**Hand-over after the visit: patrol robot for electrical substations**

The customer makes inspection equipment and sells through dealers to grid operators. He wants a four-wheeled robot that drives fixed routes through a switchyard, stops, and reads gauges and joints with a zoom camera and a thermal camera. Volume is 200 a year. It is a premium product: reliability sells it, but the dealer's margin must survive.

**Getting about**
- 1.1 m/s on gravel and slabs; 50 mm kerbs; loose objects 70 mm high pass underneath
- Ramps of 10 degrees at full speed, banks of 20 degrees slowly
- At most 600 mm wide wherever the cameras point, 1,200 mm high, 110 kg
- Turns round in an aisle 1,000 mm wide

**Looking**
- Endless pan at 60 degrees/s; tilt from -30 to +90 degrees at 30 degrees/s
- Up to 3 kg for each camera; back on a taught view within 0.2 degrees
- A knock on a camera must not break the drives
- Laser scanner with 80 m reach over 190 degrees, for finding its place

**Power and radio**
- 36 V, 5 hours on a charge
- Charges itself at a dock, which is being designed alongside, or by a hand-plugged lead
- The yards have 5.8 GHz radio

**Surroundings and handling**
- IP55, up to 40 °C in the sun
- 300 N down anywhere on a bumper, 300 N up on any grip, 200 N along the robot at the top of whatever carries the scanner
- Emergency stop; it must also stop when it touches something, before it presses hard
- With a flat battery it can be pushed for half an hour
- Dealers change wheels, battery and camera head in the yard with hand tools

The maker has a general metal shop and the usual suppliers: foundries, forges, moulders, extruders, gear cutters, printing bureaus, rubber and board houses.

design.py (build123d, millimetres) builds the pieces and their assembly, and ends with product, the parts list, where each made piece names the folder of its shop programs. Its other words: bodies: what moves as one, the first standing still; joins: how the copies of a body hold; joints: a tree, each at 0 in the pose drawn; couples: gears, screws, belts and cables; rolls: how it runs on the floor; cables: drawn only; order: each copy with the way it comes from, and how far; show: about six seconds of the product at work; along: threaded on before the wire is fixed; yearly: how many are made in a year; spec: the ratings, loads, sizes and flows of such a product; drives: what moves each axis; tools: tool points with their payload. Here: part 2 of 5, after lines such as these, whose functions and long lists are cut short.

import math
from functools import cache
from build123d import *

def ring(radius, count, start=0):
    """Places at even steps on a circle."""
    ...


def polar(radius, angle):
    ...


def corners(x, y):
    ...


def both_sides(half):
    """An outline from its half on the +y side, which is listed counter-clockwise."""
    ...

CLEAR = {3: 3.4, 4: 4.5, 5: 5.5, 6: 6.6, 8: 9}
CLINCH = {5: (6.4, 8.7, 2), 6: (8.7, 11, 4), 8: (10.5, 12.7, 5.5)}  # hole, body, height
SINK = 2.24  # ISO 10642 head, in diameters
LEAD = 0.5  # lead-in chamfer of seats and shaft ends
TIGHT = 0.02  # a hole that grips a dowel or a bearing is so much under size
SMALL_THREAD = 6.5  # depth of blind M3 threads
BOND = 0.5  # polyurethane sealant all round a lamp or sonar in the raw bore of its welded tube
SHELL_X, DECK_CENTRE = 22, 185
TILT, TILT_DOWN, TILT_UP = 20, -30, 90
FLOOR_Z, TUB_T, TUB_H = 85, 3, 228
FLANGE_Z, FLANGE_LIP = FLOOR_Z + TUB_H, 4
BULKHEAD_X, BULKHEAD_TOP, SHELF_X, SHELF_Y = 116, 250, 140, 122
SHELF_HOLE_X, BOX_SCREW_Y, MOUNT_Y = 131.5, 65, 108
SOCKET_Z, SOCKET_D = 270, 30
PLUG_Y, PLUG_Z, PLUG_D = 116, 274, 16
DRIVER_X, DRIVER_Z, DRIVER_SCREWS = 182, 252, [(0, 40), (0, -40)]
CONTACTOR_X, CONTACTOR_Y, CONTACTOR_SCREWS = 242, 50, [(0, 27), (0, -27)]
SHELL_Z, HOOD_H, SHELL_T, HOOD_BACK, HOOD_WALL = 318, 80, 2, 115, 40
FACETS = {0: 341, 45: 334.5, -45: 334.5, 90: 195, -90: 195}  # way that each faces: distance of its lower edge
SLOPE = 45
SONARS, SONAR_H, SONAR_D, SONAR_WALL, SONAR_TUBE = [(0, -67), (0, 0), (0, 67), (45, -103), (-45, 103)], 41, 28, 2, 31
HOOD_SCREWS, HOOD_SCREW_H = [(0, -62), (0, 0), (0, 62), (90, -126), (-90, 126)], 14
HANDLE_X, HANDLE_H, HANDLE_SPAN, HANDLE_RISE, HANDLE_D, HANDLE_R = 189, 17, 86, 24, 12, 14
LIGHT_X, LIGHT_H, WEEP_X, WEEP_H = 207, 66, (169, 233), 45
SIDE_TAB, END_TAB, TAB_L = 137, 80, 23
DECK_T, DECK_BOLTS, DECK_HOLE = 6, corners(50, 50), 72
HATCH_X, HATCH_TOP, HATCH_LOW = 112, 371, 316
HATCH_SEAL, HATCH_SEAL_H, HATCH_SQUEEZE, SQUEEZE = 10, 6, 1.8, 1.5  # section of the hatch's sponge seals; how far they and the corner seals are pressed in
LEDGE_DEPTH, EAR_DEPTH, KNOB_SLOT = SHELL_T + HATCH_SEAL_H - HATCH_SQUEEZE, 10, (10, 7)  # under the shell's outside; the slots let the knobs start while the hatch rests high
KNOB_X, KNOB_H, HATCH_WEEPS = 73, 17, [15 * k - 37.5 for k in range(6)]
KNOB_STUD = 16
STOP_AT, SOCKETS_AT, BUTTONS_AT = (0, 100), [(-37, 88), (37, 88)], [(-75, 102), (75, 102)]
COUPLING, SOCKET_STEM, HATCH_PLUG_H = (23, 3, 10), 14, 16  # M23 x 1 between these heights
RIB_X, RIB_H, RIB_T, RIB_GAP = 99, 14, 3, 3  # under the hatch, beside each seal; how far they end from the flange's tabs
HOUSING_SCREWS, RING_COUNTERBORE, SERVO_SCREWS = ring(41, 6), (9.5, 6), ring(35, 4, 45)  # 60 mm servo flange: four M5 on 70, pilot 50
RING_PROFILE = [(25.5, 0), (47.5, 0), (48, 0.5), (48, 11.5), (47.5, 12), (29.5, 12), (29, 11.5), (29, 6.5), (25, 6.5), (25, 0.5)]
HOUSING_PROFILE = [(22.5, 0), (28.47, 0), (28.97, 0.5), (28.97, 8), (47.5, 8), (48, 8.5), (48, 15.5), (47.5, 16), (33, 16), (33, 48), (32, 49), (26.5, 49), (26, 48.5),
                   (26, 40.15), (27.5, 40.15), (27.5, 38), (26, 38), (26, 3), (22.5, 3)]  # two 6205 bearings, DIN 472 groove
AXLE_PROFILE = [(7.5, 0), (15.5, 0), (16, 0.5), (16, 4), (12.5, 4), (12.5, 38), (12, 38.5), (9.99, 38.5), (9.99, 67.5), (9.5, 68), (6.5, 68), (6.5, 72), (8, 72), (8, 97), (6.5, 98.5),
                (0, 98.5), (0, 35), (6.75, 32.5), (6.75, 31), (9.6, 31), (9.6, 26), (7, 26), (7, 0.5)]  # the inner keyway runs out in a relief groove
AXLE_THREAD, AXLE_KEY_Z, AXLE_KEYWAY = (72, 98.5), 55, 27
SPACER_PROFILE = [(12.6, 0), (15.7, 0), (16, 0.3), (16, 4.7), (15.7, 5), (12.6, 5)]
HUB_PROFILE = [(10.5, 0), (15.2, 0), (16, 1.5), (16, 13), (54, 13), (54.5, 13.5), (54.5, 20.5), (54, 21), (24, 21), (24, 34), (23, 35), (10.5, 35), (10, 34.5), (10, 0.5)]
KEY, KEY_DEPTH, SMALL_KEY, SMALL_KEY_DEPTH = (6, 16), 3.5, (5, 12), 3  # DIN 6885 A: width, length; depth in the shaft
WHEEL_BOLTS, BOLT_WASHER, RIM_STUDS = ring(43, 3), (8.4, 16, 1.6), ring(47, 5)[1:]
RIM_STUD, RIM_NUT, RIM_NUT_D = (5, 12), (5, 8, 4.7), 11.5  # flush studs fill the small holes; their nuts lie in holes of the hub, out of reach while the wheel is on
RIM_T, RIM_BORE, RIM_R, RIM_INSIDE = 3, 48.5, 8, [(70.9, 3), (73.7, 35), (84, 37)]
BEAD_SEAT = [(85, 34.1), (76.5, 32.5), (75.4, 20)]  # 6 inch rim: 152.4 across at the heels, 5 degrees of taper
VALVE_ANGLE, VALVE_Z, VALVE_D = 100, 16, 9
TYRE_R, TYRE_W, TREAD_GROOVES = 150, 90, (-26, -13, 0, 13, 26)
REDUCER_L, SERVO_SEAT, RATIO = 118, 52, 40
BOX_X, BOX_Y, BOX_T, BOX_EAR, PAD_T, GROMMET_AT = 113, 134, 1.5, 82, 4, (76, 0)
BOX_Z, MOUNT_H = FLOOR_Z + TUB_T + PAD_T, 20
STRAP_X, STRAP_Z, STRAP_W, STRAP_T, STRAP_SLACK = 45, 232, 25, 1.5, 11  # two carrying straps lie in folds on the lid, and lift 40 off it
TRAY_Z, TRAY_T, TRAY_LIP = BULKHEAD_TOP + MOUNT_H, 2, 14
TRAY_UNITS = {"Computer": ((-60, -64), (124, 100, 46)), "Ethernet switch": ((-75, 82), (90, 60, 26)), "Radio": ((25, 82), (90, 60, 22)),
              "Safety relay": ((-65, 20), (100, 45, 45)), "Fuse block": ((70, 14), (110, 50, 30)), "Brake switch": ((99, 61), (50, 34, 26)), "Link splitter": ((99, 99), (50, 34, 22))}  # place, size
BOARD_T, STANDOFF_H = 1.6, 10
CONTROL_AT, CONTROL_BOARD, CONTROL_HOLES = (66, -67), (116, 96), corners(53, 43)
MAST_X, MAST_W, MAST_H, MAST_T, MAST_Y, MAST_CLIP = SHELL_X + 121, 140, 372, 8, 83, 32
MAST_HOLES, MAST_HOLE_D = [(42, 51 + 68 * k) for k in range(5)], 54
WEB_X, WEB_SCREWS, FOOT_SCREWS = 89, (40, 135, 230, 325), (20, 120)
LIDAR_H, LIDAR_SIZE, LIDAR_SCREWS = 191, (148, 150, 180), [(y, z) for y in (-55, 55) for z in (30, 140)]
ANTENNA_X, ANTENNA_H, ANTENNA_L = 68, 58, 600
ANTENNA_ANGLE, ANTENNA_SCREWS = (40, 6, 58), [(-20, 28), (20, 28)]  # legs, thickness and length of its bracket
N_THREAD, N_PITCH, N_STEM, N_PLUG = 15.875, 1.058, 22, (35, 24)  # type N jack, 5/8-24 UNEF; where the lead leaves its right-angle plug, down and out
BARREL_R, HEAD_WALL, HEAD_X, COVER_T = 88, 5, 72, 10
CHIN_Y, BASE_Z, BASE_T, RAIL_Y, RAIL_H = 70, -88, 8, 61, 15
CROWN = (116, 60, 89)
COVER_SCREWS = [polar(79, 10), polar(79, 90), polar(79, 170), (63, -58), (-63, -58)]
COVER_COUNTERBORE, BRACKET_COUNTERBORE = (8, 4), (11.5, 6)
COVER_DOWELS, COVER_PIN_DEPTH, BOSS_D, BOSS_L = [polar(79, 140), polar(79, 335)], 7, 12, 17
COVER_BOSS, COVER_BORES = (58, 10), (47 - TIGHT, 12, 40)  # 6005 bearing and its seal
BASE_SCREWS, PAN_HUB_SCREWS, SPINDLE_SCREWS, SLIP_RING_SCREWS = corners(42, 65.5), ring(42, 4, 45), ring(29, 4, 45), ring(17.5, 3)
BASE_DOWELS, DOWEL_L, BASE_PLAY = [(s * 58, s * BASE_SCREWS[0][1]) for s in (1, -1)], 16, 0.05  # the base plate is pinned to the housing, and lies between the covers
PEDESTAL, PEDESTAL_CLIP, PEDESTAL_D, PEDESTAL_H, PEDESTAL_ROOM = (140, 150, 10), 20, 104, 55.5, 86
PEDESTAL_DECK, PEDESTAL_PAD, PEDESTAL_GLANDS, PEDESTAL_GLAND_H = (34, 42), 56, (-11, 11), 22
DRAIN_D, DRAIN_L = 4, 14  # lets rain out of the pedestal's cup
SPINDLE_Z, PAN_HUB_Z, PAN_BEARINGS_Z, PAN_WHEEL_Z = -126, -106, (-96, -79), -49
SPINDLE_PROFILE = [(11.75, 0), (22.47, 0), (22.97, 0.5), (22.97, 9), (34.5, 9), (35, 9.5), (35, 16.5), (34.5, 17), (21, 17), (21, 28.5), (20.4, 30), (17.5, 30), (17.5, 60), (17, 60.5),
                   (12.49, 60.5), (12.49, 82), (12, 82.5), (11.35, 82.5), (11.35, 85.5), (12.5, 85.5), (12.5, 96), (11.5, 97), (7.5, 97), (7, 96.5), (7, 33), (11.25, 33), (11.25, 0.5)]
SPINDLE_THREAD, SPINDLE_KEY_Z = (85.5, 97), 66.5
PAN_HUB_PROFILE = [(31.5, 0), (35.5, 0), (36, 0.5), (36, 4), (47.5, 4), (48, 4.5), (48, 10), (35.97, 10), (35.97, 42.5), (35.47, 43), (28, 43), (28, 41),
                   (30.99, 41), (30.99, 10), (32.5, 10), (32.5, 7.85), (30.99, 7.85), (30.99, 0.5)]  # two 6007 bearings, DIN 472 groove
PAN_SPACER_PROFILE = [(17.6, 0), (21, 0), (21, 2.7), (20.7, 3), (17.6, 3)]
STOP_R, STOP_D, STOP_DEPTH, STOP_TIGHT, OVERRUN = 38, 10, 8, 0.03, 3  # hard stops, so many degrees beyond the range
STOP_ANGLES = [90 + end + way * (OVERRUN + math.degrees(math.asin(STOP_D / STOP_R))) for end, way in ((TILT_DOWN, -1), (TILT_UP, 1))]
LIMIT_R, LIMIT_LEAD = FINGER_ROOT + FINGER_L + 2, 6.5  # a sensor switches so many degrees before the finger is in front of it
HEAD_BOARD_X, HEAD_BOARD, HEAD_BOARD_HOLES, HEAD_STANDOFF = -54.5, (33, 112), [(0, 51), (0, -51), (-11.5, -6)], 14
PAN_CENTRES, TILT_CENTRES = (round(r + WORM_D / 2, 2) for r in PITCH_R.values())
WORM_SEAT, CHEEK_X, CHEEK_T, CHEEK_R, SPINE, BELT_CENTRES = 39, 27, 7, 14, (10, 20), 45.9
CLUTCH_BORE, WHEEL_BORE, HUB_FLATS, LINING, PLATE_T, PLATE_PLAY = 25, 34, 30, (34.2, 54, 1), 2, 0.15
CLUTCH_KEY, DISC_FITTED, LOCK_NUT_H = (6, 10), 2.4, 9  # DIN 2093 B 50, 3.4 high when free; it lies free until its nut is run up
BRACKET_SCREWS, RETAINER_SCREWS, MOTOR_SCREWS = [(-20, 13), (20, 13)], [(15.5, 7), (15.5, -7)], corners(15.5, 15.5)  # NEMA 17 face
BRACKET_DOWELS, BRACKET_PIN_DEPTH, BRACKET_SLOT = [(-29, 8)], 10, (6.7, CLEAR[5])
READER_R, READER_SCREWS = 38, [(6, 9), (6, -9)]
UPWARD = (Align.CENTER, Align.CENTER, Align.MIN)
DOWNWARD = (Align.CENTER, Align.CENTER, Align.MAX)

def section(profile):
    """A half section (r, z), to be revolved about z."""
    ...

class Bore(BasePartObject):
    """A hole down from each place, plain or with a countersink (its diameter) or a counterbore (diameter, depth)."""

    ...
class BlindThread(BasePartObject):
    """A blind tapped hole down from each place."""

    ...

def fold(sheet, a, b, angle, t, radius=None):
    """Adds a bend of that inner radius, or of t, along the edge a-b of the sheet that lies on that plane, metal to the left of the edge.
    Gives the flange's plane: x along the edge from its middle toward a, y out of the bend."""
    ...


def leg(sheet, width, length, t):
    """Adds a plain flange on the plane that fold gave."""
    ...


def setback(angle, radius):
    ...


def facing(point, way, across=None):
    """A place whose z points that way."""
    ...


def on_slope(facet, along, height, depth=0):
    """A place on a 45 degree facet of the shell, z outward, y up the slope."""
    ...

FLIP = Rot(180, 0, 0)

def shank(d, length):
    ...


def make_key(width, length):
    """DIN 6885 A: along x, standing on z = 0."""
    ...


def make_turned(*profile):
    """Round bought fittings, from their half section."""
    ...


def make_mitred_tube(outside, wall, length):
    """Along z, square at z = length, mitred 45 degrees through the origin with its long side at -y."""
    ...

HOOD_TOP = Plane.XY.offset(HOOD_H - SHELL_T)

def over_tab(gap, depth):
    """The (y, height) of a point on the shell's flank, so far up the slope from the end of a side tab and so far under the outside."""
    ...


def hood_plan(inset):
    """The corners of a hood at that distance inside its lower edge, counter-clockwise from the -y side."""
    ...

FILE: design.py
@cache
def make_hood():  # the corner seams are welded shut and dressed, but drawn as they leave the brake
    """Five facets and a short back wall hang from the top; the wall's ears run on down the flanks, behind the hatch's seal."""
    back = setback(SLOPE, 2 * SHELL_T)
    plan, relief = hood_plan(HOOD_H + back), 1.5
    root, length = HOOD_BACK + 2 * SHELL_T, HOOD_H * math.sqrt(2) - back
    flare = math.tan(math.radians(22.5)) * math.cos(math.radians(SLOPE))
    points = [Vector(*p) for p in [(root, plan[0][1]), *plan, (root, plan[-1][1])]]
    edges = [(tuple(a + (b - a).normalized() * relief)[:2], tuple(b - (b - a).normalized() * relief)[:2]) for a, b in zip(points, points[1:] + points[:1])]
    with BuildPart() as hood:
        with BuildSketch(HOOD_TOP):
            Polygon(*[p for edge in edges for p in edge], align=None)
            with Locations((DECK_CENTRE, 0)):
                Circle(DECK_HOLE / 2, mode=Mode.SUBTRACT)
                with Locations(*DECK_BOLTS):
                    Circle(CLINCH[8][0] / 2, mode=Mode.SUBTRACT)
        extrude(amount=SHELL_T)
        for k, (a, b) in enumerate(edges[:5]):
            half = math.dist(a, b) / 2
            mitred = [(half, 0), (half + relief + 0.4 + 3 * flare, 3), (half + relief + 0.4 + length * flare, length)]
            square = [(half, 0), (half, 1), (half + relief + 2 * SHELL_T, 4), (half + relief + 2 * SHELL_T, length)]
            with BuildSketch(fold(HOOD_TOP, a, b, -SLOPE, SHELL_T)):
                Polygon(*(square if k == 0 else mitred), *((-x, y) for x, y in reversed(square if k == 4 else mitred)), align=None)
            extrude(amount=SHELL_T)
        half, drop = math.dist(*edges[5]) / 2, HOOD_WALL - 2 * SHELL_T
        wide = FACETS[90] - SHELL_T * math.sqrt(2) - 0.3 - (HOOD_H - 2 * SHELL_T)
        with BuildSketch(fold(HOOD_TOP, *edges[5], -90, SHELL_T)):
            ear = [(y, HOOD_H - 2 * SHELL_T - z) for y, z in (over_tab(1, SHELL_T + 0.3 / math.sqrt(2)), over_tab(1, EAR_DEPTH))]
            side = [(half, 0), (wide + 3, 3), *ear, (ear[1][0] - ear[1][1] + drop, drop)]
            Polygon(*side, *((-x, y) for x, y in reversed(side)), align=None)
        extrude(amount=SHELL_T)
        with BuildSketch(*[Plane(sonar_mouth(*s)) for s in SONARS]):
            Ellipse(SONAR_D / 2, SONAR_D / math.sqrt(2))
        extrude(amount=SHELL_T, mode=Mode.SUBTRACT)
        with Locations(*[on_slope(facet, along, HOOD_SCREW_H) for facet, along in HOOD_SCREWS]):
            Bore(CLEAR[4] + 0.5, SHELL_T)
        for facet, way in ((90, -1), (-90, 1)):
            with Locations(on_slope(facet, way * HANDLE_X, HANDLE_H)), GridLocations(HANDLE_SPAN, 0, 2, 1):
                Bore(CLEAR[5], SHELL_T)
            with Locations(on_slope(facet, way * LIGHT_X, LIGHT_H)):
                Bore(12.3, SHELL_T)
            with Locations(*[on_slope(facet, way * x, WEEP_H) for x in WEEP_X]):
                Bore(2.5, SHELL_T)
    return hood.part


def sonar_mouth(facet, along):
    """Where a sonar's axis meets the inside of the hood."""
    return on_slope(facet, along, SONAR_H + SHELL_T / math.sqrt(2), SHELL_T)


def make_sonar():
    """Its flange on the inner end of its tube, z = 0."""
    r = SONAR_D / 2 - BOND
    return make_turned((0, -13), (11, -13), (11, -14), (r, -14), (r, 0), (16, 0), (16, 3), (10, 3), (10, 11), (0, 11))


def make_sonar_tube():
    return make_mitred_tube(SONAR_D + 2 * SONAR_WALL, SONAR_WALL, SONAR_TUBE)


@cache
def make_deck_plate():
    plan = hood_plan(HOOD_H)
    with BuildPart() as deck:
        with BuildSketch() as outline:
            Polygon((HOOD_BACK, plan[0][1]), *plan, (HOOD_BACK, plan[-1][1]), align=None)
            fillet(outline.vertices(), 3)
            with Locations((DECK_CENTRE, 0)):
                Circle(DECK_HOLE / 2, mode=Mode.SUBTRACT)
                with Locations(*DECK_BOLTS):
                    Circle(CLEAR[8] / 2, mode=Mode.SUBTRACT)
        extrude(amount=DECK_T)
    return deck.part


HATCH_H = HATCH_TOP - SHELL_Z
HATCH_PLANE = Plane.XY.offset(HATCH_H - SHELL_T)


@cache
def make_hatch():
    back = setback(SLOPE, 2 * SHELL_T)
    flat = FACETS[90] - HATCH_H - back
    with BuildPart() as hatch:
        with BuildSketch(HATCH_PLANE):
            Rectangle(2 * HATCH_X, 2 * flat)
            for places, d in (([STOP_AT], 22.3), (SOCKETS_AT, 20.3), (BUTTONS_AT, 16.3)):
                with Locations(*places):
                    Circle(d / 2, mode=Mode.SUBTRACT)
        extrude(amount=SHELL_T)
        for s in (1, -1):
            skirt = fold(HATCH_PLANE, (s * HATCH_X, s * flat), (-s * HATCH_X, s * flat), -SLOPE, SHELL_T)
            leg(skirt, 2 * HATCH_X, (HATCH_TOP - HATCH_LOW) * math.sqrt(2) - back, SHELL_T)
            with BuildSketch(Plane(on_slope(90 * s, 0, KNOB_H))), GridLocations(2 * KNOB_X, 0, 2, 1):
                SlotOverall(*KNOB_SLOT, rotation=90)
            extrude(amount=-SHELL_T, mode=Mode.SUBTRACT)
            with Locations(*[on_slope(90 * s, x, 4) for x in HATCH_WEEPS]):
                Bore(3, SHELL_T)
    return hatch.part


def hatch_shoulder(depth):
    """The (y, height) of the hatch's bend, so far under its outside."""
    return FACETS[90] - HATCH_H - setback(SLOPE, depth), HATCH_H - depth


LEDGE_PLANE = Plane.XY.offset(HATCH_H - LEDGE_DEPTH - SHELL_T)


@cache
def make_seal_ledge():
    """Welded to a hood's back wall, it carries the hatch's seal from tab to tab. In the hood's coordinates."""
    back, ends = setback(SLOPE, 2 * SHELL_T), (HOOD_BACK, HOOD_BACK - HATCH_SEAL)
    flat = hatch_shoulder(LEDGE_DEPTH)[0] - back
    with BuildPart() as ledge:
        with BuildSketch(LEDGE_PLANE):
            with Locations((sum(ends) / 2, 0)):
                Rectangle(HATCH_SEAL, 2 * flat)
        extrude(amount=SHELL_T)
        for s in (1, -1):
            slope = fold(LEDGE_PLANE, *[(x, s * flat) for x in ends[::s]], -SLOPE, SHELL_T)
            leg(slope, HATCH_SEAL, math.dist(hatch_shoulder(LEDGE_DEPTH), over_tab(1, LEDGE_DEPTH)) - back, SHELL_T)
    return ledge.part


@cache
def make_hatch_seal():
    """Closed-cell EPDM sponge on the ledge, its feet pressed against the flange's tabs; the knobs draw the hatch onto it. x across the robot, y up."""
    outer = LEDGE_DEPTH - HATCH_SEAL_H
    half = [hatch_shoulder(LEDGE_DEPTH), over_tab(-1, LEDGE_DEPTH), over_tab(-1, outer), hatch_shoulder(outer)]
    with BuildPart() as seal:
        with BuildSketch() as outline:
            Polygon(*half, *((-x, y) for x, y in reversed(half)), align=None)
            fillet(outline.vertices().group_by(Axis.Y)[-2], 2 * SHELL_T)
        extrude(amount=HATCH_SEAL)
    return seal.part


@cache
def make_hatch_rib():
    """Stitch welded under the hatch from skirt to skirt, so that the seal neither bows its top nor spreads its skirts. x across the robot, y up."""
    inner = SHELL_T + RIB_H
    half = [hatch_shoulder(inner), over_tab(RIB_GAP, inner), over_tab(RIB_GAP, SHELL_T), hatch_shoulder(SHELL_T)]
    with BuildPart() as rib:
        with BuildSketch() as outline:
            Polygon(*half, *((-x, y) for x, y in reversed(half)), align=None)
            fillet(outline.vertices().group_by(Axis.Y)[-2], RIB_H)
            fillet(outline.vertices().group_by(Axis.Y)[-1], 2 * SHELL_T)
        extrude(amount=RIB_T)
    return rib.part


HEAD_LEADS = [(0, s * 3.3) for s in (1, -1)]  # where they leave their plug
MAST_LEADS = ring(3.8, 3, 60)


@cache
def make_hatch_socket():
    """M23 panel socket with an M20 stem."""
    d, low, high = COUPLING
    with BuildPart() as socket:
        revolve(section([(0, -SOCKET_STEM), (10, -SOCKET_STEM), (10, 0), (13.5, 0), (13.5, low - 0.5), (d / 2, low - 0.5), (d / 2, high), (0, high)]), Axis.Z)
    return socket.part


@cache
def make_hatch_plug():
    """In its socket's coordinates."""
    d, low, high = COUPLING
    with BuildPart() as plug:
        revolve(section([(d / 2, low), (13, low), (13.5, low + 0.5), (13.5, high + 2), (12, high + 4), (9, high + 4), (8, HATCH_PLUG_H), (0, HATCH_PLUG_H), (0, high), (d / 2, high)]), Axis.Z)
    return plug.part


@cache
def make_corner_seal(side):
    """Soft rubber wedge on a corner of the flange, from tab to tab, squeezed by the hood. In the hood's coordinates."""
    low, high = FLANGE_Z + TUB_T - SHELL_Z, 8

    def corner(inset):
        _, _, end, flank = hood_plan(inset)
        return [(end[0], side * END_TAB), (end[0], side * end[1]), (flank[0], side * flank[1]), (SIDE_TAB, side * flank[1])]

    with BuildPart() as seal:
        for z in (low, high):
            with BuildSketch(Plane.XY.offset(z)):
                Polygon(*(corner(z + (SHELL_T - SQUEEZE) * math.sqrt(2) + 2 * (z == low)) + corner(18)[::-1])[::side], align=None)
        loft(ruled=True)
    return seal.part


HANDLE_THREAD, HANDLE_ENDS = 8, [(HANDLE_SPAN / 2, 0), (-HANDLE_SPAN / 2, 0)]


@cache
def make_handle():
    half = HANDLE_SPAN / 2
    with BuildPart() as handle:
        with BuildLine(Plane.XZ):
            FilletPolyline((-half, 0), (-half, HANDLE_RISE), (half, HANDLE_RISE), (half, 0), radius=HANDLE_R)
        with BuildSketch():
            with Locations((-half, 0)):
                Circle(HANDLE_D / 2)
        sweep()
        with Locations(*HANDLE_ENDS), Locations(FLIP):
            BlindThread(5, HANDLE_THREAD)
    return handle.part


@cache
def make_backing_plate():
    with BuildPart() as plate:
        with BuildSketch():
            RectangleRounded(HANDLE_SPAN + 15, 24, 3)
            with GridLocations(HANDLE_SPAN, 0, 2, 1):
                Circle(CLEAR[5] / 2, mode=Mode.SUBTRACT)
        extrude(amount=TUB_T)
    return plate.part


@cache
def make_star_knob():
    """DIN 6336, with an M6 stud."""
    with BuildPart() as knob:
        revolve(section([*shank(6, KNOB_STUD), (3, 0), (8, 0), (8, 6), (15, 8), (15, 15), (12, 18), (6, 18), (6, 16.5), (0, 16.5)]), Axis.Z)
        with BuildSketch(Plane.XY.offset(5)):
            with PolarLocations(17.5, 7):
                Circle(4.5)
        extrude(amount=14, mode=Mode.SUBTRACT)
    return knob.part


# ======== Wheel ends


@cache
def make_drive_ring():
    with BuildPart() as part:
        revolve(section(RING_PROFILE), Axis.Z)
        with Locations((0, 0, 12)):
            with Locations(*HOUSING_SCREWS):
                Bore(6, 12)
            with Locations(*SERVO_SCREWS):
                Bore(CLEAR[5], 12, counterbore=RING_COUNTERBORE)
    return part.part


@cache
def make_axle_housing():
    with BuildPart() as part:
        revolve(section(HOUSING_PROFILE), Axis.Z)
        with Locations((0, 0, 16)), Locations(*HOUSING_SCREWS):
            Bore(CLEAR[6], 8)
    return part.part


def keyseat(radius, z, key=KEY, depth=KEY_DEPTH):
    """The place of a key in a shaft along z; the seat opens toward +x."""
    return facing((radius - depth, 0, z), (1, 0, 0), (0, 0, 1))


def hub_keyway(radius, key=KEY, depth=KEY_DEPTH):
    """How far the keyway of a hub reaches from its axis."""
    return radius - depth + key[0] + 0.3


def keyway(width, reach, low, high):
    extrude(Face(Wire.make_polygon([(0, -width / 2, low), (reach, -width / 2, low), (reach, width / 2, low), (0, width / 2, low)])), high - low, (0, 0, 1), mode=Mode.SUBTRACT)


@cache
def make_axle():
    with BuildPart() as axle:
        revolve(section(AXLE_PROFILE), Axis.Z)
        with Locations(keyseat(10, AXLE_KEY_Z)):
            add(make_key(*KEY), mode=Mode.SUBTRACT)
        keyway(SMALL_KEY[0], hub_keyway(7, SMALL_KEY, SMALL_KEY_DEPTH), 0, AXLE_KEYWAY)
    return axle.part


@cache
def make_bearing_spacer():
    with BuildPart() as spacer:
        revolve(section(SPACER_PROFILE), Axis.Z)
    return spacer.part


@cache
def make_hub():
    with BuildPart() as hub:
        revolve(section(HUB_PROFILE), Axis.Z)
        keyway(KEY[0], hub_keyway(10), 0, 35)
        with Locations((0, 0, 21)), Locations(*WHEEL_BOLTS):
            Bore(8, 8)
        with Locations((0, 0, 21)), Locations(*RIM_STUDS):
            Bore(RIM_NUT_D, 8)
    return hub.part


VALVE = Rot(0, 0, VALVE_ANGLE) * facing((68, 0, VALVE_Z), (-1, 0, 0))


def rim_inside():
    with BuildLine() as inside:
        FilletPolyline((RIM_BORE / 2, RIM_T), *RIM_INSIDE, radius=RIM_R)
    return inside.wire()


@cache
def make_rim_half(outer):
    """Two of them, back to back on z = 0, make a 6 inch split rim. The outer one takes the studs and the valve."""
    with BuildPart() as rim:
        with BuildSketch(Plane.XZ):
            add(Face(rim_inside().offset_2d(RIM_T, side=Side.RIGHT)))
        revolve(axis=Axis.Z)
        with Locations((0, 0, RIM_T)):
            with Locations(*WHEEL_BOLTS):
                Bore(CLEAR[8], RIM_T)
            with Locations(*RIM_STUDS):
                Bore(RIM_STUD[0] if outer else CLEAR[RIM_STUD[0]], RIM_T)
        if outer:
            with Locations(VALVE):
                Bore(VALVE_D, 10)
    return rim.part


def tyre_wall(inset):
    """From the rim's edge over the crown to the other side."""
    r, w = TYRE_R - inset, TYRE_W / 2 - inset
    half = [(BEAD_SEAT[0][0], BEAD_SEAT[0][1] - inset), (97, w - 3), (113, w), (130, w - 3), (r - 7, w - 13), (r - 1.6, 15)]
    return [*half, (r, 0), *((x, -y) for x, y in reversed(half))]


@cache
def make_tyre():
    toe = [BEAD_SEAT[-1], (80, 20), tyre_wall(7)[0]]
    with BuildPart() as tyre:
        with BuildSketch(Plane.XZ):
            with BuildLine():
                Spline(*tyre_wall(0))
                Spline(*tyre_wall(7))
                for s in (1, -1):
                    FilletPolyline(*((r, s * z) for r, z in BEAD_SEAT), radius=RIM_R - RIM_T)
                    Polyline(*((r, s * z) for r, z in toe))
            make_face()
            with Locations(*[(TYRE_R - (z / 12) ** 2, z) for z in TREAD_GROOVES]):
                Rectangle(7, 3, mode=Mode.SUBTRACT)
            with Locations(*[(r, s * z) for r, z in ((136, 39.2), (97, 42.4)) for s in (1, -1)]):
                Circle(1.4, mode=Mode.SUBTRACT)
        revolve(axis=Axis.Z)
    return tyre.part


@cache
def make_inner_tube():
    with BuildPart() as tube:
        with BuildSketch(Plane.XZ):
            for wall, mode in ((0, Mode.ADD), (1.5, Mode.SUBTRACT)):
                well = [tyre_wall(7 + wall)[0], (80, 20 - wall), (BEAD_SEAT[-1][0] + wall, 20 - wall)]
                with BuildLine():
                    Spline(*tyre_wall(7 + wall))
                    Polyline(*well, *((r, -z) for r, z in reversed(well)))
                make_face(mode=mode)
        revolve(axis=Axis.Z)
        with Locations(VALVE * Pos(0, 0, 3)):
            Cylinder(3.5, 11.5, align=DOWNWARD)
            Bore(3, 14)
    return tube.part


@cache
def make_reducer_case():
    """Output along +z from its face at z = 0, motor seat toward +y."""
    with BuildPart() as case:
        Box(62, 62, 10, align=DOWNWARD)
        Cylinder(24.98, 3, align=UPWARD)
        Cylinder(30, REDUCER_L - 60, align=DOWNWARD)
        with Locations((0, (SERVO_SEAT - 30) / 2, 30 - REDUCER_L)):
            Box(60, SERVO_SEAT + 30, 60)
        with Locations((0, 0, 3)):
            Bore(17.2, REDUCER_L - 16)
        with Locations((0, 0, -30)):
            Cylinder(20.05, 30.1, mode=Mode.SUBTRACT)
        with Locations(*SERVO_SCREWS):
            Bore(5, 10)
        with Locations(SERVO):
            Bore(24.4, 42.55, counterbore=(50, 3.5))
            Bore(35, 20.05)
            with Locations(CLAMP_SCREW * Pos(0, 0, 27)):
                Bore(8, 27)
            with Locations(*SERVO_SCREWS):
                Bore(5, 12)
    return case.part


SERVO = facing((0, SERVO_SEAT, 30 - REDUCER_L), (0, 1, 0), (1, 0, 0))
CLAMP_SCREW = facing((11, 3, -13), (0, 1, 0))


@cache
def make_reducer_output():
    with BuildPart() as shaft:
        revolve(section([(0, 20 - REDUCER_L), (8.5, 20 - REDUCER_L), (8.5, 4), (6.99, 4), (6.99, 32.5), (6.5, 33), (0, 33)]), Axis.Z)
        with Locations((0, 0, -30)):
            Cylinder(20, 30)
        with Locations(keyseat(7, 20, SMALL_KEY, SMALL_KEY_DEPTH)):
            add(make_key(SMALL_KEY[0] - 0.02, 22))
    return shaft.part


@cache
def make_reducer_input():
    """The clamping hub for the motor's shaft, from the motor's face downward."""
    with BuildPart() as hub:
        revolve(section([(0, -42.5), (12.1, -42.5), (12.1, -20), (17, -20), (17, -6), (7, -6), (7, -31), (0, -31)]), Axis.Z)
        with Locations((12, 0, -6)):
            Box(14, 1.5, 24, align=DOWNWARD, mode=Mode.SUBTRACT)
        with Locations(CLAMP_SCREW * Pos(0, 0, 14)):
            Bore(CLEAR[4], 17, counterbore=(7.5, 14))
            Bore(4, 34)
    return hub.part


SERVO_L = (74, 32, 22)  # stator, brake, encoder


def servo_outline():
    return Face(Wire.make_polygon(both_sides([(30, 12), (12, 30), (-12, 30), (-30, 12)])))


@cache
def make_servo_stator():
    with BuildPart() as stator:
        Box(60, 60, 8, align=UPWARD)
        Cylinder(24.98, 3, align=DOWNWARD)
        extrude(servo_outline(), SERVO_L[0], (0, 0, 1))
        revolve(section([(0, -3), (7.05, -3), (7.05, 12), (15.5, 12), (15.5, 64), (6.05, 64), (6.05, SERVO_L[0]), (0, SERVO_L[0])]), Axis.Z, mode=Mode.SUBTRACT)
        with Locations((0, 0, 8)), Locations(*SERVO_SCREWS):
            Bore(CLEAR[5], 8)
    return stator.part


def make_servo_rotor():
    return make_turned((0, -30), (6.5, -30), (7, -29.5), (7, 12.2), (15, 12.2), (15, 63.8), (6, 63.8), (6, 116), (0, 116))


@cache
def make_servo_brake():
    with BuildPart() as brake:
        extrude(servo_outline(), SERVO_L[1], (0, 0, 1))
        Cylinder(6.2, SERVO_L[1], align=UPWARD, mode=Mode.SUBTRACT)
    return brake.part


@cache
def make_servo_encoder():
    with BuildPart() as cap:
        extrude(servo_outline(), SERVO_L[2] - 4, (0, 0, 1))
        Cylinder(6.2, 11, align=UPWARD, mode=Mode.SUBTRACT)
        with GridLocations(24, 0, 2, 1):
            with Locations((0, 0, SERVO_L[2] - 4)):
                Cylinder(6, 4, align=UPWARD)
    return cap.part


# ======== Battery and electronics


@cache
def make_battery_box():  # the upright corners are welded shut, but drawn as they leave the brake
    """Underside at z = 0."""
    x, y, high = BOX_X - 2 * BOX_T, BOX_Y - 2 * BOX_T, BULKHEAD_TOP - BOX_Z
    wall = high - 2 * BOX_T
    with BuildPart() as box:
        with BuildSketch():
            Polygon(*both_sides([(x, y - 2), (x - 2, y), (2 - x, y), (-x, y - 2)]), align=None)
        extrude(amount=BOX_T)
        for s in (1, -1):
            with BuildSketch(fold(Plane.XY, (s * (x - 2), s * y), (s * (2 - x), s * y), 90, BOX_T)):
                side = [(x - 2, 0), (x + 1.3, 3), (x + 1.3, wall + BOX_T)]
                Polygon(*side, *((-a, b) for a, b in reversed(side)), align=None)
            extrude(amount=BOX_T)
            end = fold(Plane.XY, (s * x, s * (2 - y)), (s * x, s * (y - 2)), 90, BOX_T)
            with BuildSketch(end):
                side = [(y - 2, 0), (y + 1.3, 3), (y + 1.3, wall + BOX_T), (BOX_EAR + 2, wall + BOX_T), (BOX_EAR + 2, wall - 3), (BOX_EAR, wall - 3), (BOX_EAR, wall - BOX_T)]
                Polygon(*side, *((-a, b) for a, b in reversed(side)), align=None)
            extrude(amount=BOX_T)
            leg(fold(end, (BOX_EAR, wall - BOX_T), (-BOX_EAR, wall - BOX_T), -90, BOX_T), 2 * BOX_EAR, SHELF_X - BOX_X - BOX_T, BOX_T)
        with Locations((0, 0, high + BOX_T)), Locations(*corners(SHELF_HOLE_X, BOX_SCREW_Y)):
            Bore(6, BOX_T)
        with Locations(*[Pos(0, 0, -BOX_Z) * at for at in STRAP_ENDS]):
            Bore(CLINCH[5][0], BOX_T)
    return box.part


STRAP_ENDS = [facing((x, y, STRAP_Z), (0, y, 0)) for x, y in corners(STRAP_X, BOX_Y)]


@cache
def make_strap():
    """Over the lid and down both sides of the box, its eyelets on z = 0."""
    lid, y = BULKHEAD_TOP + 2 * BOX_T - STRAP_Z, BOX_Y + STRAP_T / 2
    low, high = lid + STRAP_T / 2 + 0.5, lid + STRAP_T / 2 + STRAP_SLACK
    half = [(y, -12), (y, low), (62, low), (50, high), (24, high), (12, low)]
    with BuildPart() as strap:
        with BuildSketch(Plane.YZ):
            with BuildLine():
                FilletPolyline(*half, *((-a, b) for a, b in reversed(half)), radius=[1.2, *[8] * 8, 1.2])
            trace(line_width=STRAP_T)
        extrude(amount=STRAP_W / 2, both=True)
        with Locations(*[facing((0, s * (BOX_Y + STRAP_T), 0), (0, s, 0)) for s in (1, -1)]):
            Bore(CLEAR[5], STRAP_T)
    return strap.part


@cache
def make_battery_lid():
    with BuildPart() as lid:
        with BuildSketch() as plan:
            Rectangle(2 * BOX_X, 2 * BOX_Y)
            Rectangle(2 * SHELF_X, 2 * BOX_EAR)
            fillet(plan.vertices(), 3)
            with Locations(*corners(SHELF_HOLE_X, BOX_SCREW_Y)):
                Circle(3, mode=Mode.SUBTRACT)
            with Locations(GROMMET_AT):
                Circle(14, mode=Mode.SUBTRACT)
        extrude(amount=BOX_T)
    return lid.part


@cache
def make_battery_pad():
    with BuildPart() as pad:
        with BuildSketch():
            RectangleRounded(2 * BOX_X - 16, 2 * BOX_Y - 16, 10)
        extrude(amount=PAD_T)
    return pad.part


CELLS_H = 118


@cache
def make_cell_module():
    """Twelve prismatic cells in two rows, with their bus bars."""
    with BuildPart() as module:
        Box(216, 256, CELLS_H - 4, align=UPWARD)
        with GridLocations(110, 43, 2, 6):
            Box(108, 42, CELLS_H, align=UPWARD)
        with Locations((0, 0, CELLS_H)), GridLocations(190, 86, 2, 3):
            Box(16, 62, 3, align=UPWARD)
    return module.part


@cache
def make_bms():
    with BuildPart() as bms:
        Box(160, 110, 12, align=UPWARD)
        fillet(bms.edges().filter_by(Axis.Z), 5)
    return bms.part


def unit_screws(size):
    return [(s * (size[0] / 2 - 10), 0) for s in (1, -1)]


TRAY_SCREWS = [(x + dx, y + dy) for (x, y), size in TRAY_UNITS.values() for dx, dy in unit_screws(size)]
CONTROL_POSTS = [(CONTROL_AT[0] + x, CONTROL_AT[1] + y) for x, y in CONTROL_HOLES]


@cache
def make_tray():
    flat = SHELF_Y + 2
    with BuildPart() as tray:
        with BuildSketch():
            Rectangle(2 * SHELF_X, 2 * flat)
            for places, d in ((corners(SHELF_HOLE_X, MOUNT_Y), CLEAR[5]), (TRAY_SCREWS, CLEAR[4]), (CONTROL_POSTS, 4.2)):
                with Locations(*places):
                    Circle(d / 2, mode=Mode.SUBTRACT)
        extrude(amount=TRAY_T)
        for s in (1, -1):
            leg(fold(Plane.XY, (s * SHELF_X, s * flat), (-s * SHELF_X, s * flat), 90, TRAY_T), 2 * SHELF_X, TRAY_LIP - 2 * TRAY_T, TRAY_T)
    return tray.part


@cache
def make_unit(size, screws, ports=(), fins=0, knob=False):
    """A bought electronic unit on z = 0: tapped M4 from below, sockets (x, y) on top, cooling fins over the two thirds toward -y."""
    with BuildPart() as unit:
        Box(*size, align=UPWARD)
        fillet(unit.edges().filter_by(Axis.Z), 3)
        if fins:
            with Locations((0, -size[1] / 6, size[2])), GridLocations(size[0] / (fins + 1), 0, fins, 1):
                Box(size[0] / (2 * fins + 2), 2 * size[1] / 3 + 2, 8, align=DOWNWARD, mode=Mode.SUBTRACT)
        if knob:
            with Locations((0, 0, size[2])):
                Cylinder(11, 6, align=UPWARD)
                Box(6, 22, 16, align=UPWARD)
        if ports:
            with Locations(*[(*p, size[2]) for p in ports]):
                Box(9, 9, PORT_H, align=UPWARD)
        with Locations(*[Pos(*p) * FLIP for p in screws]):
            Bore(4, UNIT_THREAD)
    return unit.part


PORT_H, UNIT_THREAD = 3, 8
PORTS = {"Computer": ((45, 38), (20, 38)), "Ethernet switch": ((30, -18), (10, -18), (-10, -18), (-30, -18), (30, 12), (10, 12)), "Radio": ((-30, -18), (-10, -18), (35, -18)),
         "Safety relay": tuple((x, y) for y in (-12, 12) for x in range(40, -41, -16)), "Fuse block": tuple((x, y) for y in (-14, 14) for x in range(-45, 46, 15)),
         "Brake switch": ((-18, -10), (-18, 10), (18, -10), (18, 10), (-18, 0)), "Link splitter": ((18, 0), (-18, -9), (-18, 9)), "Converter": ((20, -30), (20, 30)), "Chopper": ((0, 0),), "IMU": (),
         "Precharge unit": ((-14, 0), (0, 0), (14, 0)), "Reserve battery": ((28, 9), (28, -9))}
CONVERTER, CHOPPER, IMU, DRIVER, PRECHARGE, RESERVE = (70, 110, 32), (70, 110, 26), (50, 50, 24), (78, 100, 30), (44, 26, 30), (80, 42, 90)
DRIVER_PORTS = (-32.5, -19.5, -6.5, 6.5, 19.5, 32.5)  # supply, motor, encoder, CAN and logic supply in and out, stop inputs


def make_tray_unit(name):
    size = TRAY_UNITS[name][1]
    return make_unit(size, tuple(unit_screws(size)), PORTS[name], 11 * (name == "Computer"), name == "Brake switch")


@cache
def make_servo_driver():
    """Heat sink against the wall at z = 0, body toward -z, terminals on its +y end."""
    with BuildPart() as driver:
        Box(*DRIVER, align=DOWNWARD)
        with Locations(*[(x, DRIVER[1] / 2, -DRIVER[2] / 2 - 3) for x in DRIVER_PORTS]):
            Box(11, 2 * PORT_H, 12)
        with Locations(*DRIVER_SCREWS):
            Bore(4, UNIT_THREAD)
    return driver.part


CONTACTOR_H = 62


@cache
def make_contactor():
    with BuildPart() as contactor:
        with BuildSketch():
            SlotOverall(68, 18, rotation=90)
        extrude(amount=UNIT_THREAD + 2)
        Cylinder(21, CONTACTOR_H - 8, align=UPWARD)
        with Locations((0, 11), (0, -11), (13, 0)):
            Cylinder(5, CONTACTOR_H, align=UPWARD)
        with Locations(*[Pos(*p) * FLIP for p in CONTACTOR_SCREWS]):
            Bore(4, UNIT_THREAD)
    return contactor.part


def board(size, holes):
    with BuildPart() as pcb:
        with BuildSketch():
            RectangleRounded(*size, 2)
            with Locations(*holes):
                Circle(1.6, mode=Mode.SUBTRACT)
        extrude(amount=BOARD_T)
    return pcb.part


def make_control_board():
    return board(CONTROL_BOARD, CONTROL_HOLES)


def make_head_board():
    return board(HEAD_BOARD, HEAD_BOARD_HOLES)


@cache
def make_charging_socket():
    """With its screw cap and the cap's tab."""
    with BuildPart() as socket:
        revolve(section([(0, -12), (SOCKET_D / 2, -12), (SOCKET_D / 2, 0), (23, 0), (23, 4), (19, 4), (19, 6), (21, 6), (21, 16), (19, 18), (0, 18)]), Axis.Z)
        with Locations((0, -23, 13)):
            Box(8, 10, 4)
    return socket.part


@cache
def make_bumper_plug():
    with BuildPart() as plug:
        revolve(section([(0, -10), (PLUG_D / 2, -10), (PLUG_D / 2, 0), (12, 0), (12, 3), (9, 3), (9, 6), (11, 6), (11, 20), (8, 22), (8, 34), (5, 38), (0, 38)]), Axis.Z)
    return plug.part


# ======== Mast: 8 mm plate


@cache
def make_mast_plate(side):
    """x along the robot, y up; the two differ in the face that is countersunk."""
    with BuildPart() as plate:
        with BuildSketch() as outline:
            Rectangle(MAST_W, MAST_H, align=Align.MIN)
            chamfer(outline.vertices().group_by(Axis.Y)[-1], MAST_CLIP)
            fillet(outline.vertices().filter_by(lambda v: v.Y > 0), 10)
            with Locations(*MAST_HOLES):
                Circle(MAST_HOLE_D / 2, mode=Mode.SUBTRACT)
        extrude(amount=MAST_T)
        with Locations(*mast_screw_places(side)):
            Bore(CLEAR[4], MAST_T, sink=SINK * 4)
    return plate.part


def mast_screw_places(side):
    return [facing((*p, MAST_T * (side < 0)), (0, 0, -side)) for p in MAST_SCREWS]


MAST_SCREWS = [*((WEB_X + MAST_T / 2, z) for z in WEB_SCREWS), *((x, MAST_T / 2 + 2) for x in FOOT_SCREWS)]
FOOT_T, EDGE_THREAD = 12, 10
FOOT_BOLTS = [(SHELL_X + DECK_CENTRE - MAST_X + x, y) for x, y in DECK_BOLTS]
FOOT_THREADS = [facing((x, s * MAST_Y, FOOT_T / 2), (0, s, 0)) for x in FOOT_SCREWS for s in (1, -1)]
WEB_THREADS = [facing((s * MAST_Y, z, MAST_T / 2), (s, 0, 0)) for z in WEB_SCREWS for s in (1, -1)]


@cache
def make_mast_foot():
    with BuildPart() as foot:
        with BuildSketch():
            Rectangle(MAST_W, 2 * MAST_Y, align=(Align.MIN, Align.CENTER))
            with Locations(*FOOT_BOLTS):
                Circle(CLEAR[8] / 2, mode=Mode.SUBTRACT)
        extrude(amount=FOOT_T)
        with Locations(*FOOT_THREADS):
            BlindThread(4, EDGE_THREAD)
    return foot.part


@cache
def make_mast_web():
    """x across the robot, y up. The lidar's screws sit in slots, for levelling."""
    with BuildPart() as web:
        with BuildSketch():
            with Locations((0, FOOT_T)):
                Rectangle(2 * MAST_Y, MAST_H - FOOT_T, align=(Align.CENTER, Align.MIN))
            with Locations(*[(y, LIDAR_H + z) for y, z in LIDAR_SCREWS]):
                SlotCenterToCenter(3, CLEAR[6], rotation=90, mode=Mode.SUBTRACT)
            with Locations(*ANTENNA_SCREWS):
                Circle(2.5, mode=Mode.SUBTRACT)
        extrude(amount=MAST_T)
        with Locations(*WEB_THREADS):
            BlindThread(4, EDGE_THREAD)
    return web.part


def antenna_section():
    """The angle on the web, as (x, z)."""
    legs, t, _ = ANTENNA_ANGLE
    return [(WEB_X - x, ANTENNA_H - z) for x, z in ((0, 0), (legs, 0), (legs, t), (t, t), (t, legs), (0, legs))]


ANTENNA_FIXINGS = [facing((WEB_X - ANTENNA_ANGLE[1], y, z), (-1, 0, 0)) for y, z in ANTENNA_SCREWS]
ANTENNA_HOLE = 16.5  # N bulkhead

@cache
def make_antenna_bracket():
    _, t, length = ANTENNA_ANGLE
    with BuildPart() as bracket:
        with BuildSketch(Plane.XZ):
            Polygon(*antenna_section(), align=None)
        extrude(amount=length / 2, both=True)
        with Locations((ANTENNA_X, 0, ANTENNA_H)):
            Bore(ANTENNA_HOLE, t)
        with Locations(*ANTENNA_FIXINGS):
            Bore(CLEAR[5], t)
    return bracket.part


@cache
def make_antenna_plug():
    """In the antenna's coordinates; its coupling nut takes 10 of the stem."""
    drop, reach = N_PLUG
    with BuildPart() as plug:
        revolve(section([(0, -N_STEM), (N_THREAD / 2, -N_STEM), (N_THREAD / 2, 10 - N_STEM), (9.5, 10 - N_STEM), (9.5, -N_STEM - 6), (0, -N_STEM - 6)]), Axis.Z)
        with Locations((0, 0, -drop)):
            Box(14, 14, 14)
            with Locations(Rot(0, -90, 0)):
                Cylinder(3.5, reach, align=UPWARD)
    return plug.part


LIDAR_BODY, LIDAR_CAP, LIDAR_AXIS, LIDAR_BACK = 78, 14, 75, 44
LIDAR_BLENDS, LIDAR_CHEEK = (14, 24), 2.5  # the window's lower and upper corners


@cache
def make_lidar_housing():
    """SICK LMS511 outline: its back on x = 0, its underside on z = 0."""
    deep, wide, high = LIDAR_SIZE
    with BuildPart() as lidar:
        for low, top, r in ((0, LIDAR_BODY, wide / 2 - 6), (high - LIDAR_CAP, high, deep - LIDAR_AXIS)):
            with BuildSketch(Plane.XY.offset(low)):
                Rectangle(LIDAR_AXIS, 2 * r, align=(Align.MIN, Align.CENTER))
                with Locations((LIDAR_AXIS, 0)):
                    Circle(r)
            extrude(amount=top - low)
        front = lidar.edges().filter_by(Axis.Z, reverse=True).filter_by(lambda e: e.center().X > 1)
        fillet(front.group_by(Axis.Z)[0], 10)
        fillet(lidar.edges().filter_by(lambda e: e.center().X > 1).group_by(Axis.Z)[-1], 5)
        Box(LIDAR_BACK, wide, high, align=(Align.MIN, Align.CENTER, Align.MIN))
        with BuildSketch(*[Plane.XZ.offset(s * (wide / 2 - 6 - LIDAR_CHEEK / 2)) for s in (1, -1)]):
            for r, z, inward in zip(LIDAR_BLENDS, (LIDAR_BODY, high - LIDAR_CAP), (1, -1)):
                with Locations((LIDAR_BACK + r / 2, z + inward * r / 2)):
                    Rectangle(r, r)
                with Locations((LIDAR_BACK + r, z + inward * r)):
                    Circle(r, mode=Mode.SUBTRACT)
        extrude(amount=LIDAR_CHEEK / 2, both=True)
        with Locations((22, 40, 0)):
            Cylinder(8, 14, align=DOWNWARD)
        with Locations(*[facing((0, y, z), (-1, 0, 0)) for y, z in LIDAR_SCREWS]):
            Bore(6, 10)
    return lidar.part


@cache
def make_lidar_hood():
    top = LIDAR_SIZE[2] - LIDAR_CAP
    with BuildPart() as hood:
        revolve(section([(0, LIDAR_BODY), (66, LIDAR_BODY), (64, LIDAR_BODY + 12), (46, LIDAR_BODY + 16), (52, top - 10), (64, top - 6), (66, top), (0, top)]), Axis.Z)
        split(bisect_by=Plane.YZ.offset(LIDAR_BACK - LIDAR_AXIS))
    return hood.part


# ======== Head


def head_outline(bottom):
    """The barrel on its box, seen along the tilt axis: x is the head's y."""
    with BuildSketch() as outline:
        Circle(BARREL_R)
        Polygon((CHIN_Y, bottom), (CHIN_Y + 1, -45), (-CHIN_Y - 1, -45), (-CHIN_Y, bottom), align=None)
    return outline.sketch


def head_room(bottom):
    """The inside of the housing, open between its two rails."""
    y = CHIN_Y - HEAD_WALL
    with BuildSketch() as room:
        Circle(BARREL_R - HEAD_WALL)
        with Locations((0, -55)):
            Rectangle(2 * BARREL_R, BARREL_R, align=(Align.CENTER, Align.MAX), mode=Mode.SUBTRACT)
        side = [(RAIL_Y, bottom), (RAIL_Y, BASE_Z + RAIL_H), (y + 0.5, BASE_Z + RAIL_H + 6), (y + 1, -45)]
        Polygon(*side, *((-a, b) for a, b in reversed(side)), align=None)
    return room.sketch


def head_core(reach, bottom):
    """All that is hollow in the housing, out to x = reach: the room less the screw bosses at both ends."""
    with BuildPart() as core:
        extrude(Plane.YZ * head_room(bottom), reach, both=True)
        with BuildPart() as recess:
            with Locations((0, 0, CROWN[2] - HEAD_WALL - 1)):
                Box(CROWN[0] - 22, CROWN[1] - 12, 10, align=DOWNWARD)
            fillet(recess.edges(), 3)
        for s in (1, -1):
            with BuildSketch(Plane.YZ.offset(s * (HEAD_X - BOSS_L))):
                with Locations(*COVER_SCREWS, *COVER_DOWELS):
                    Circle(BOSS_D / 2)
            extrude(amount=s * (BOSS_L + 4), mode=Mode.SUBTRACT)
    return core.part


def head_skin(reach, bottom):
    with BuildPart() as skin:
        extrude(Plane.YZ * head_outline(bottom), reach, both=True)
        with BuildSketch(Plane.XY.offset(CROWN[2] - 10)):
            RectangleRounded(CROWN[0] + 4, CROWN[1] + 4, 8)
        extrude(amount=10, taper=11)
    return skin.part


COVER_THREAD, DOWEL_DEPTH, RAIL_THREAD, BRACKET_THREAD = 12, 8, 10, 13
DOWEL_BORE, DOWEL_SLOT, DOWEL_SLOT_DEPTH = 4.03, 5, DOWEL_DEPTH + 1  # of each pair of dowels, one slides into a hole and the other into a slot that points at it


def dowel_seats(hole, slot, way):
    """The mouths of a pair's hole and slot."""
    return facing(hole, way), facing(slot, way, Vector(hole) - Vector(slot))


COVER_SEATS = {s: dowel_seats(*[(s * HEAD_X, y, z) for y, z in COVER_DOWELS], (s, 0, 0)) for s in (1, -1)}
BASE_SEATS = dowel_seats(*[(x, y, BASE_Z) for x, y in BASE_DOWELS], (0, 0, -1))


@cache
def make_head_housing():
    """Sand casting, open at both ends and underneath."""
    with BuildPart() as housing:
        add(head_skin(HEAD_X, BASE_Z))
        add(head_core(HEAD_X + 10, BASE_Z - 10), mode=Mode.SUBTRACT)
        for s in (1, -1):
            with Locations(*[facing((s * HEAD_X, y, z), (s, 0, 0)) for y, z in COVER_SCREWS]):
                BlindThread(4, COVER_THREAD)
        with Locations(*[Pos(x, y, BASE_Z) * FLIP for x, y in BASE_SCREWS]):
            BlindThread(4, RAIL_THREAD)
        for hole, slot in (*COVER_SEATS.values(), BASE_SEATS):
            with Locations(hole):
                Bore(DOWEL_BORE, DOWEL_DEPTH + 2, point=True)
            with BuildSketch(Plane(slot)):
                SlotOverall(DOWEL_SLOT, DOWEL_BORE)
            extrude(amount=-DOWEL_SLOT_DEPTH, mode=Mode.SUBTRACT)
    return housing.part


# The two worm drives and their encoder readers, in the head's coordinates
PAN_DRIVE = facing((0, -PAN_CENTRES, PAN_WHEEL_Z), (0, 0, 1), (-1, 0, 0))
TILT_DRIVE = facing((HEAD_X - WORM_SEAT, 0, TILT_CENTRES), (-1, 0, 0), (0, -1, 0))
PAN_READER = Pos(0, 0, BASE_Z) * Rot(0, 0, 90) * Pos(READER_R, 0, 0)
TILT_READER = facing((HEAD_X, 0, 0), (-1, 0, 0), (0, 1, 0)) * Pos(READER_R, 0, 0)
LIMITS = [facing((-HEAD_X, 0, 0), (1, 0, 0), (0, -1, 0)) * Rot(0, 0, -90 - angle) * Pos(LIMIT_R, 0, 0) for angle in (TILT_DOWN - LIMIT_LEAD, TILT_UP + LIMIT_LEAD)]
STOP_PINS = [(-polar(STOP_R, angle)[0], polar(STOP_R, angle)[1]) for angle in STOP_ANGLES]


def seen(place, points, axes):
    """Points of a placed part, in two of the head's coordinates."""
    return [tuple(round(tuple((place * Pos(*p)).position)[k], 3) for k in axes) for p in points]


def cover_threads(side):
    """Where the encoder reader (+1) or the limit sensors (-1) are screwed to a cover."""
    return [p for place in ([TILT_READER] if side > 0 else LIMITS) for p in seen(place, READER_SCREWS, (1, 2))]


COVER_BRACKET, COVER_BRACKET_DOWELS = (seen(TILT_DRIVE, points, (1, 2)) for points in (BRACKET_SCREWS, BRACKET_DOWELS))
COVER_SLOTS = [facing((COVER_T, *p), (1, 0, 0), (0, 0, 1)) for p in COVER_BRACKET]


@cache
def make_side_cover(side):
    """Its seating face on x = 0, its outside toward side."""
    inner, outer = (lambda points: [facing((0, *p), (-side, 0, 0)) for p in points]), (lambda points: [facing((side * COVER_T, *p), (side, 0, 0)) for p in points])
    with BuildPart() as cover:
        extrude(Plane.YZ * head_outline(BASE_Z - BASE_T), side * COVER_T)
        fillet(cover.edges().filter_by(Axis.X).filter_by(lambda e: -60 < e.center().Z < -45), 12)
        with Locations(*inner([(0, 0)])):
            Cylinder(COVER_BOSS[0] / 2, COVER_BOSS[1], align=UPWARD)
            with Locations((0, 0, COVER_BOSS[1])):
                Bore(COVER_BORES[2], COVER_BOSS[1] + COVER_T, counterbore=COVER_BORES[:2])
                Bore(COVER_BORES[0], 1, sink=COVER_BORES[0] + 2 * LEAD)
        with Locations(*outer([(0, 0)])):
            Bore(COVER_BORES[2], 1, sink=COVER_BORES[2] + 2 * LEAD)
        with Locations(*outer(COVER_SCREWS)):
            Bore(CLEAR[4], COVER_T, counterbore=COVER_COUNTERBORE)
        with Locations(*inner(COVER_DOWELS)):
            Bore(4 - TIGHT, COVER_PIN_DEPTH, point=True)
        with Locations(*inner(cover_threads(side))):
            BlindThread(3, SMALL_THREAD)
        if side > 0:
            with Locations(*outer(COVER_BRACKET)):
                Bore(*BRACKET_COUNTERBORE)
            with BuildSketch(*map(Plane, COVER_SLOTS)):
                SlotOverall(*BRACKET_SLOT)
            extrude(amount=-COVER_T, mode=Mode.SUBTRACT)
            with Locations(*outer(COVER_BRACKET_DOWELS)):
                Bore(4 - TIGHT, COVER_T)
        else:
            with Locations(*inner(STOP_PINS)):
                Bore(STOP_D - STOP_TIGHT, STOP_DEPTH)
    return cover.part


BASE_PLATE, BASE_BORE = (2 * (HEAD_X - BASE_PLAY), 2 * CHIN_Y), 72
BASE_BRACKET, BASE_READER = seen(PAN_DRIVE, BRACKET_SCREWS, (0, 1)), seen(PAN_READER, READER_SCREWS, (0, 1))
BASE_PINS = BASE_DOWELS + seen(PAN_DRIVE, BRACKET_DOWELS, (0, 1))
BASE_SLOTS = [Pos(*p) * Rot(0, 0, 90) for p in BASE_BRACKET]
HEAD_POSTS = [(HEAD_BOARD_X + x, y) for x, y in HEAD_BOARD_HOLES]


@cache
def make_base_plate(stock=0):
    """Top face on z = 0. stock: what the blank, which has no slots yet, has more at each end."""
    with BuildPart() as plate:
        Box(BASE_PLATE[0] + 2 * stock, BASE_PLATE[1], BASE_T, align=DOWNWARD)
        with Locations(Pos(0, 0, -BASE_T) * FLIP):
            Bore(BASE_BORE, BASE_T, sink=BASE_BORE + 2 * LEAD)
        for places, d in ((BASE_SCREWS + PAN_HUB_SCREWS, CLEAR[4]), (BASE_PINS, 4 - TIGHT), (BASE_READER + HEAD_POSTS, 3)):
            with Locations(*places):
                Bore(d, BASE_T)
        if not stock:
            with BuildSketch(*map(Plane, BASE_SLOTS)):
                SlotOverall(*BRACKET_SLOT)
            extrude(amount=-BASE_T, mode=Mode.SUBTRACT)
    return plate.part


def pedestal_body(bottom=0):
    """The outside of the casting, with 2 degrees of draft."""
    wide, deep, high = PEDESTAL
    with BuildPart() as body:
        with BuildSketch(Plane.XY.offset(bottom)) as foot:
            Rectangle(wide, deep)
            chamfer(foot.vertices(), PEDESTAL_CLIP)
            fillet(foot.vertices(), 8)
        extrude(amount=high - bottom, taper=2)
        with BuildSketch(Plane.XY.offset(high)):
            Circle(PEDESTAL_D / 2 + 1)
        extrude(amount=PEDESTAL_H - high, taper=2)
        for turn, width, top in ((180, 48, 36), (-90, 34, 34)):  # pads for the glands and for the rating plate
            with BuildSketch(Plane.XY.offset(high).rotated((0, 0, turn))):
                with Locations((PEDESTAL_PAD - 9.5, 0)):
                    RectangleRounded(20, width, 4)
            extrude(amount=top - high, taper=2)
        fillet(body.faces().filter_by(Axis.Z).filter_by(lambda f: abs(f.center().Z - high) < 0.01)[0].inner_wires()[0].edges(), 3)
    return body.part


def pedestal_rooms(bottom=0):
    """The hollow under the deck and the one over it."""
    r, (low, high) = PEDESTAL_ROOM / 2, PEDESTAL_DECK
    return [[(0, bottom), (r + 1.5, bottom), (r, low - 3), (r - 3, low), (0, low)], [(0, high), (r - 3, high), (r, high + 3), (r + 0.5, PEDESTAL_H), (0, PEDESTAL_H)]]


PEDESTAL_BORE, BOLT_SPOT, GLAND_SPOT = 46, (18, 2.5), (20, 3)
BOLT_SEAT = PEDESTAL[2] + 1 - BOLT_SPOT[1]
GLAND_SEATS = [facing((1.5 - PEDESTAL_PAD, y, PEDESTAL_GLAND_H), (-1, 0, 0), (0, 0, 1)) for y in PEDESTAL_GLANDS]
DRAIN = facing((PEDESTAL_D / 2 + 1, 0, PEDESTAL_DECK[1] + DRAIN_D / 2 + 0.2), (1, 0, 0))


@cache
def make_pedestal():
    """Sand casting, underside on z = 0."""
    with BuildPart() as pedestal:
        add(pedestal_body())
        for room in pedestal_rooms():
            revolve(section(room), Axis.Z, mode=Mode.SUBTRACT)
        with Locations((0, 0, PEDESTAL_DECK[1])):
            Bore(PEDESTAL_BORE, 10, sink=PEDESTAL_BORE + 2 * LEAD)
            with Locations(*SPINDLE_SCREWS):
                Bore(CLEAR[5], 10)
        with Locations((0, 0, PEDESTAL[2] + 1)), Locations(*DECK_BOLTS):
            Bore(CLEAR[8], PEDESTAL[2] + 1, counterbore=BOLT_SPOT)
        with Locations(*GLAND_SEATS), Locations((0, 0, GLAND_SPOT[1])):
            Bore(12, 22, counterbore=GLAND_SPOT)
        with Locations(DRAIN):
            Bore(DRAIN_D, DRAIN_L, point=True)
    return pedestal.part


@cache
def make_spindle():
    with BuildPart() as spindle:
        revolve(section(SPINDLE_PROFILE), Axis.Z)
        with Locations(keyseat(CLUTCH_BORE / 2, SPINDLE_KEY_Z)):
            add(make_key(*CLUTCH_KEY), mode=Mode.SUBTRACT)
        with Locations((0, 0, 17)), Locations(*SPINDLE_SCREWS):
            Bore(5, 8)
        with Locations(*[Pos(*p) * FLIP for p in SLIP_RING_SCREWS]):
            BlindThread(3, SMALL_THREAD)
    return spindle.part


@cache
def make_pan_hub():
    with BuildPart() as hub:
        revolve(section(PAN_HUB_PROFILE), Axis.Z)
        with Locations((0, 0, 10)), Locations(*PAN_HUB_SCREWS):
            Bore(4, 6)
    return hub.part


@cache
def make_pan_spacer():
    with BuildPart() as spacer:
        revolve(section(PAN_SPACER_PROFILE), Axis.Z)
    return spacer.part
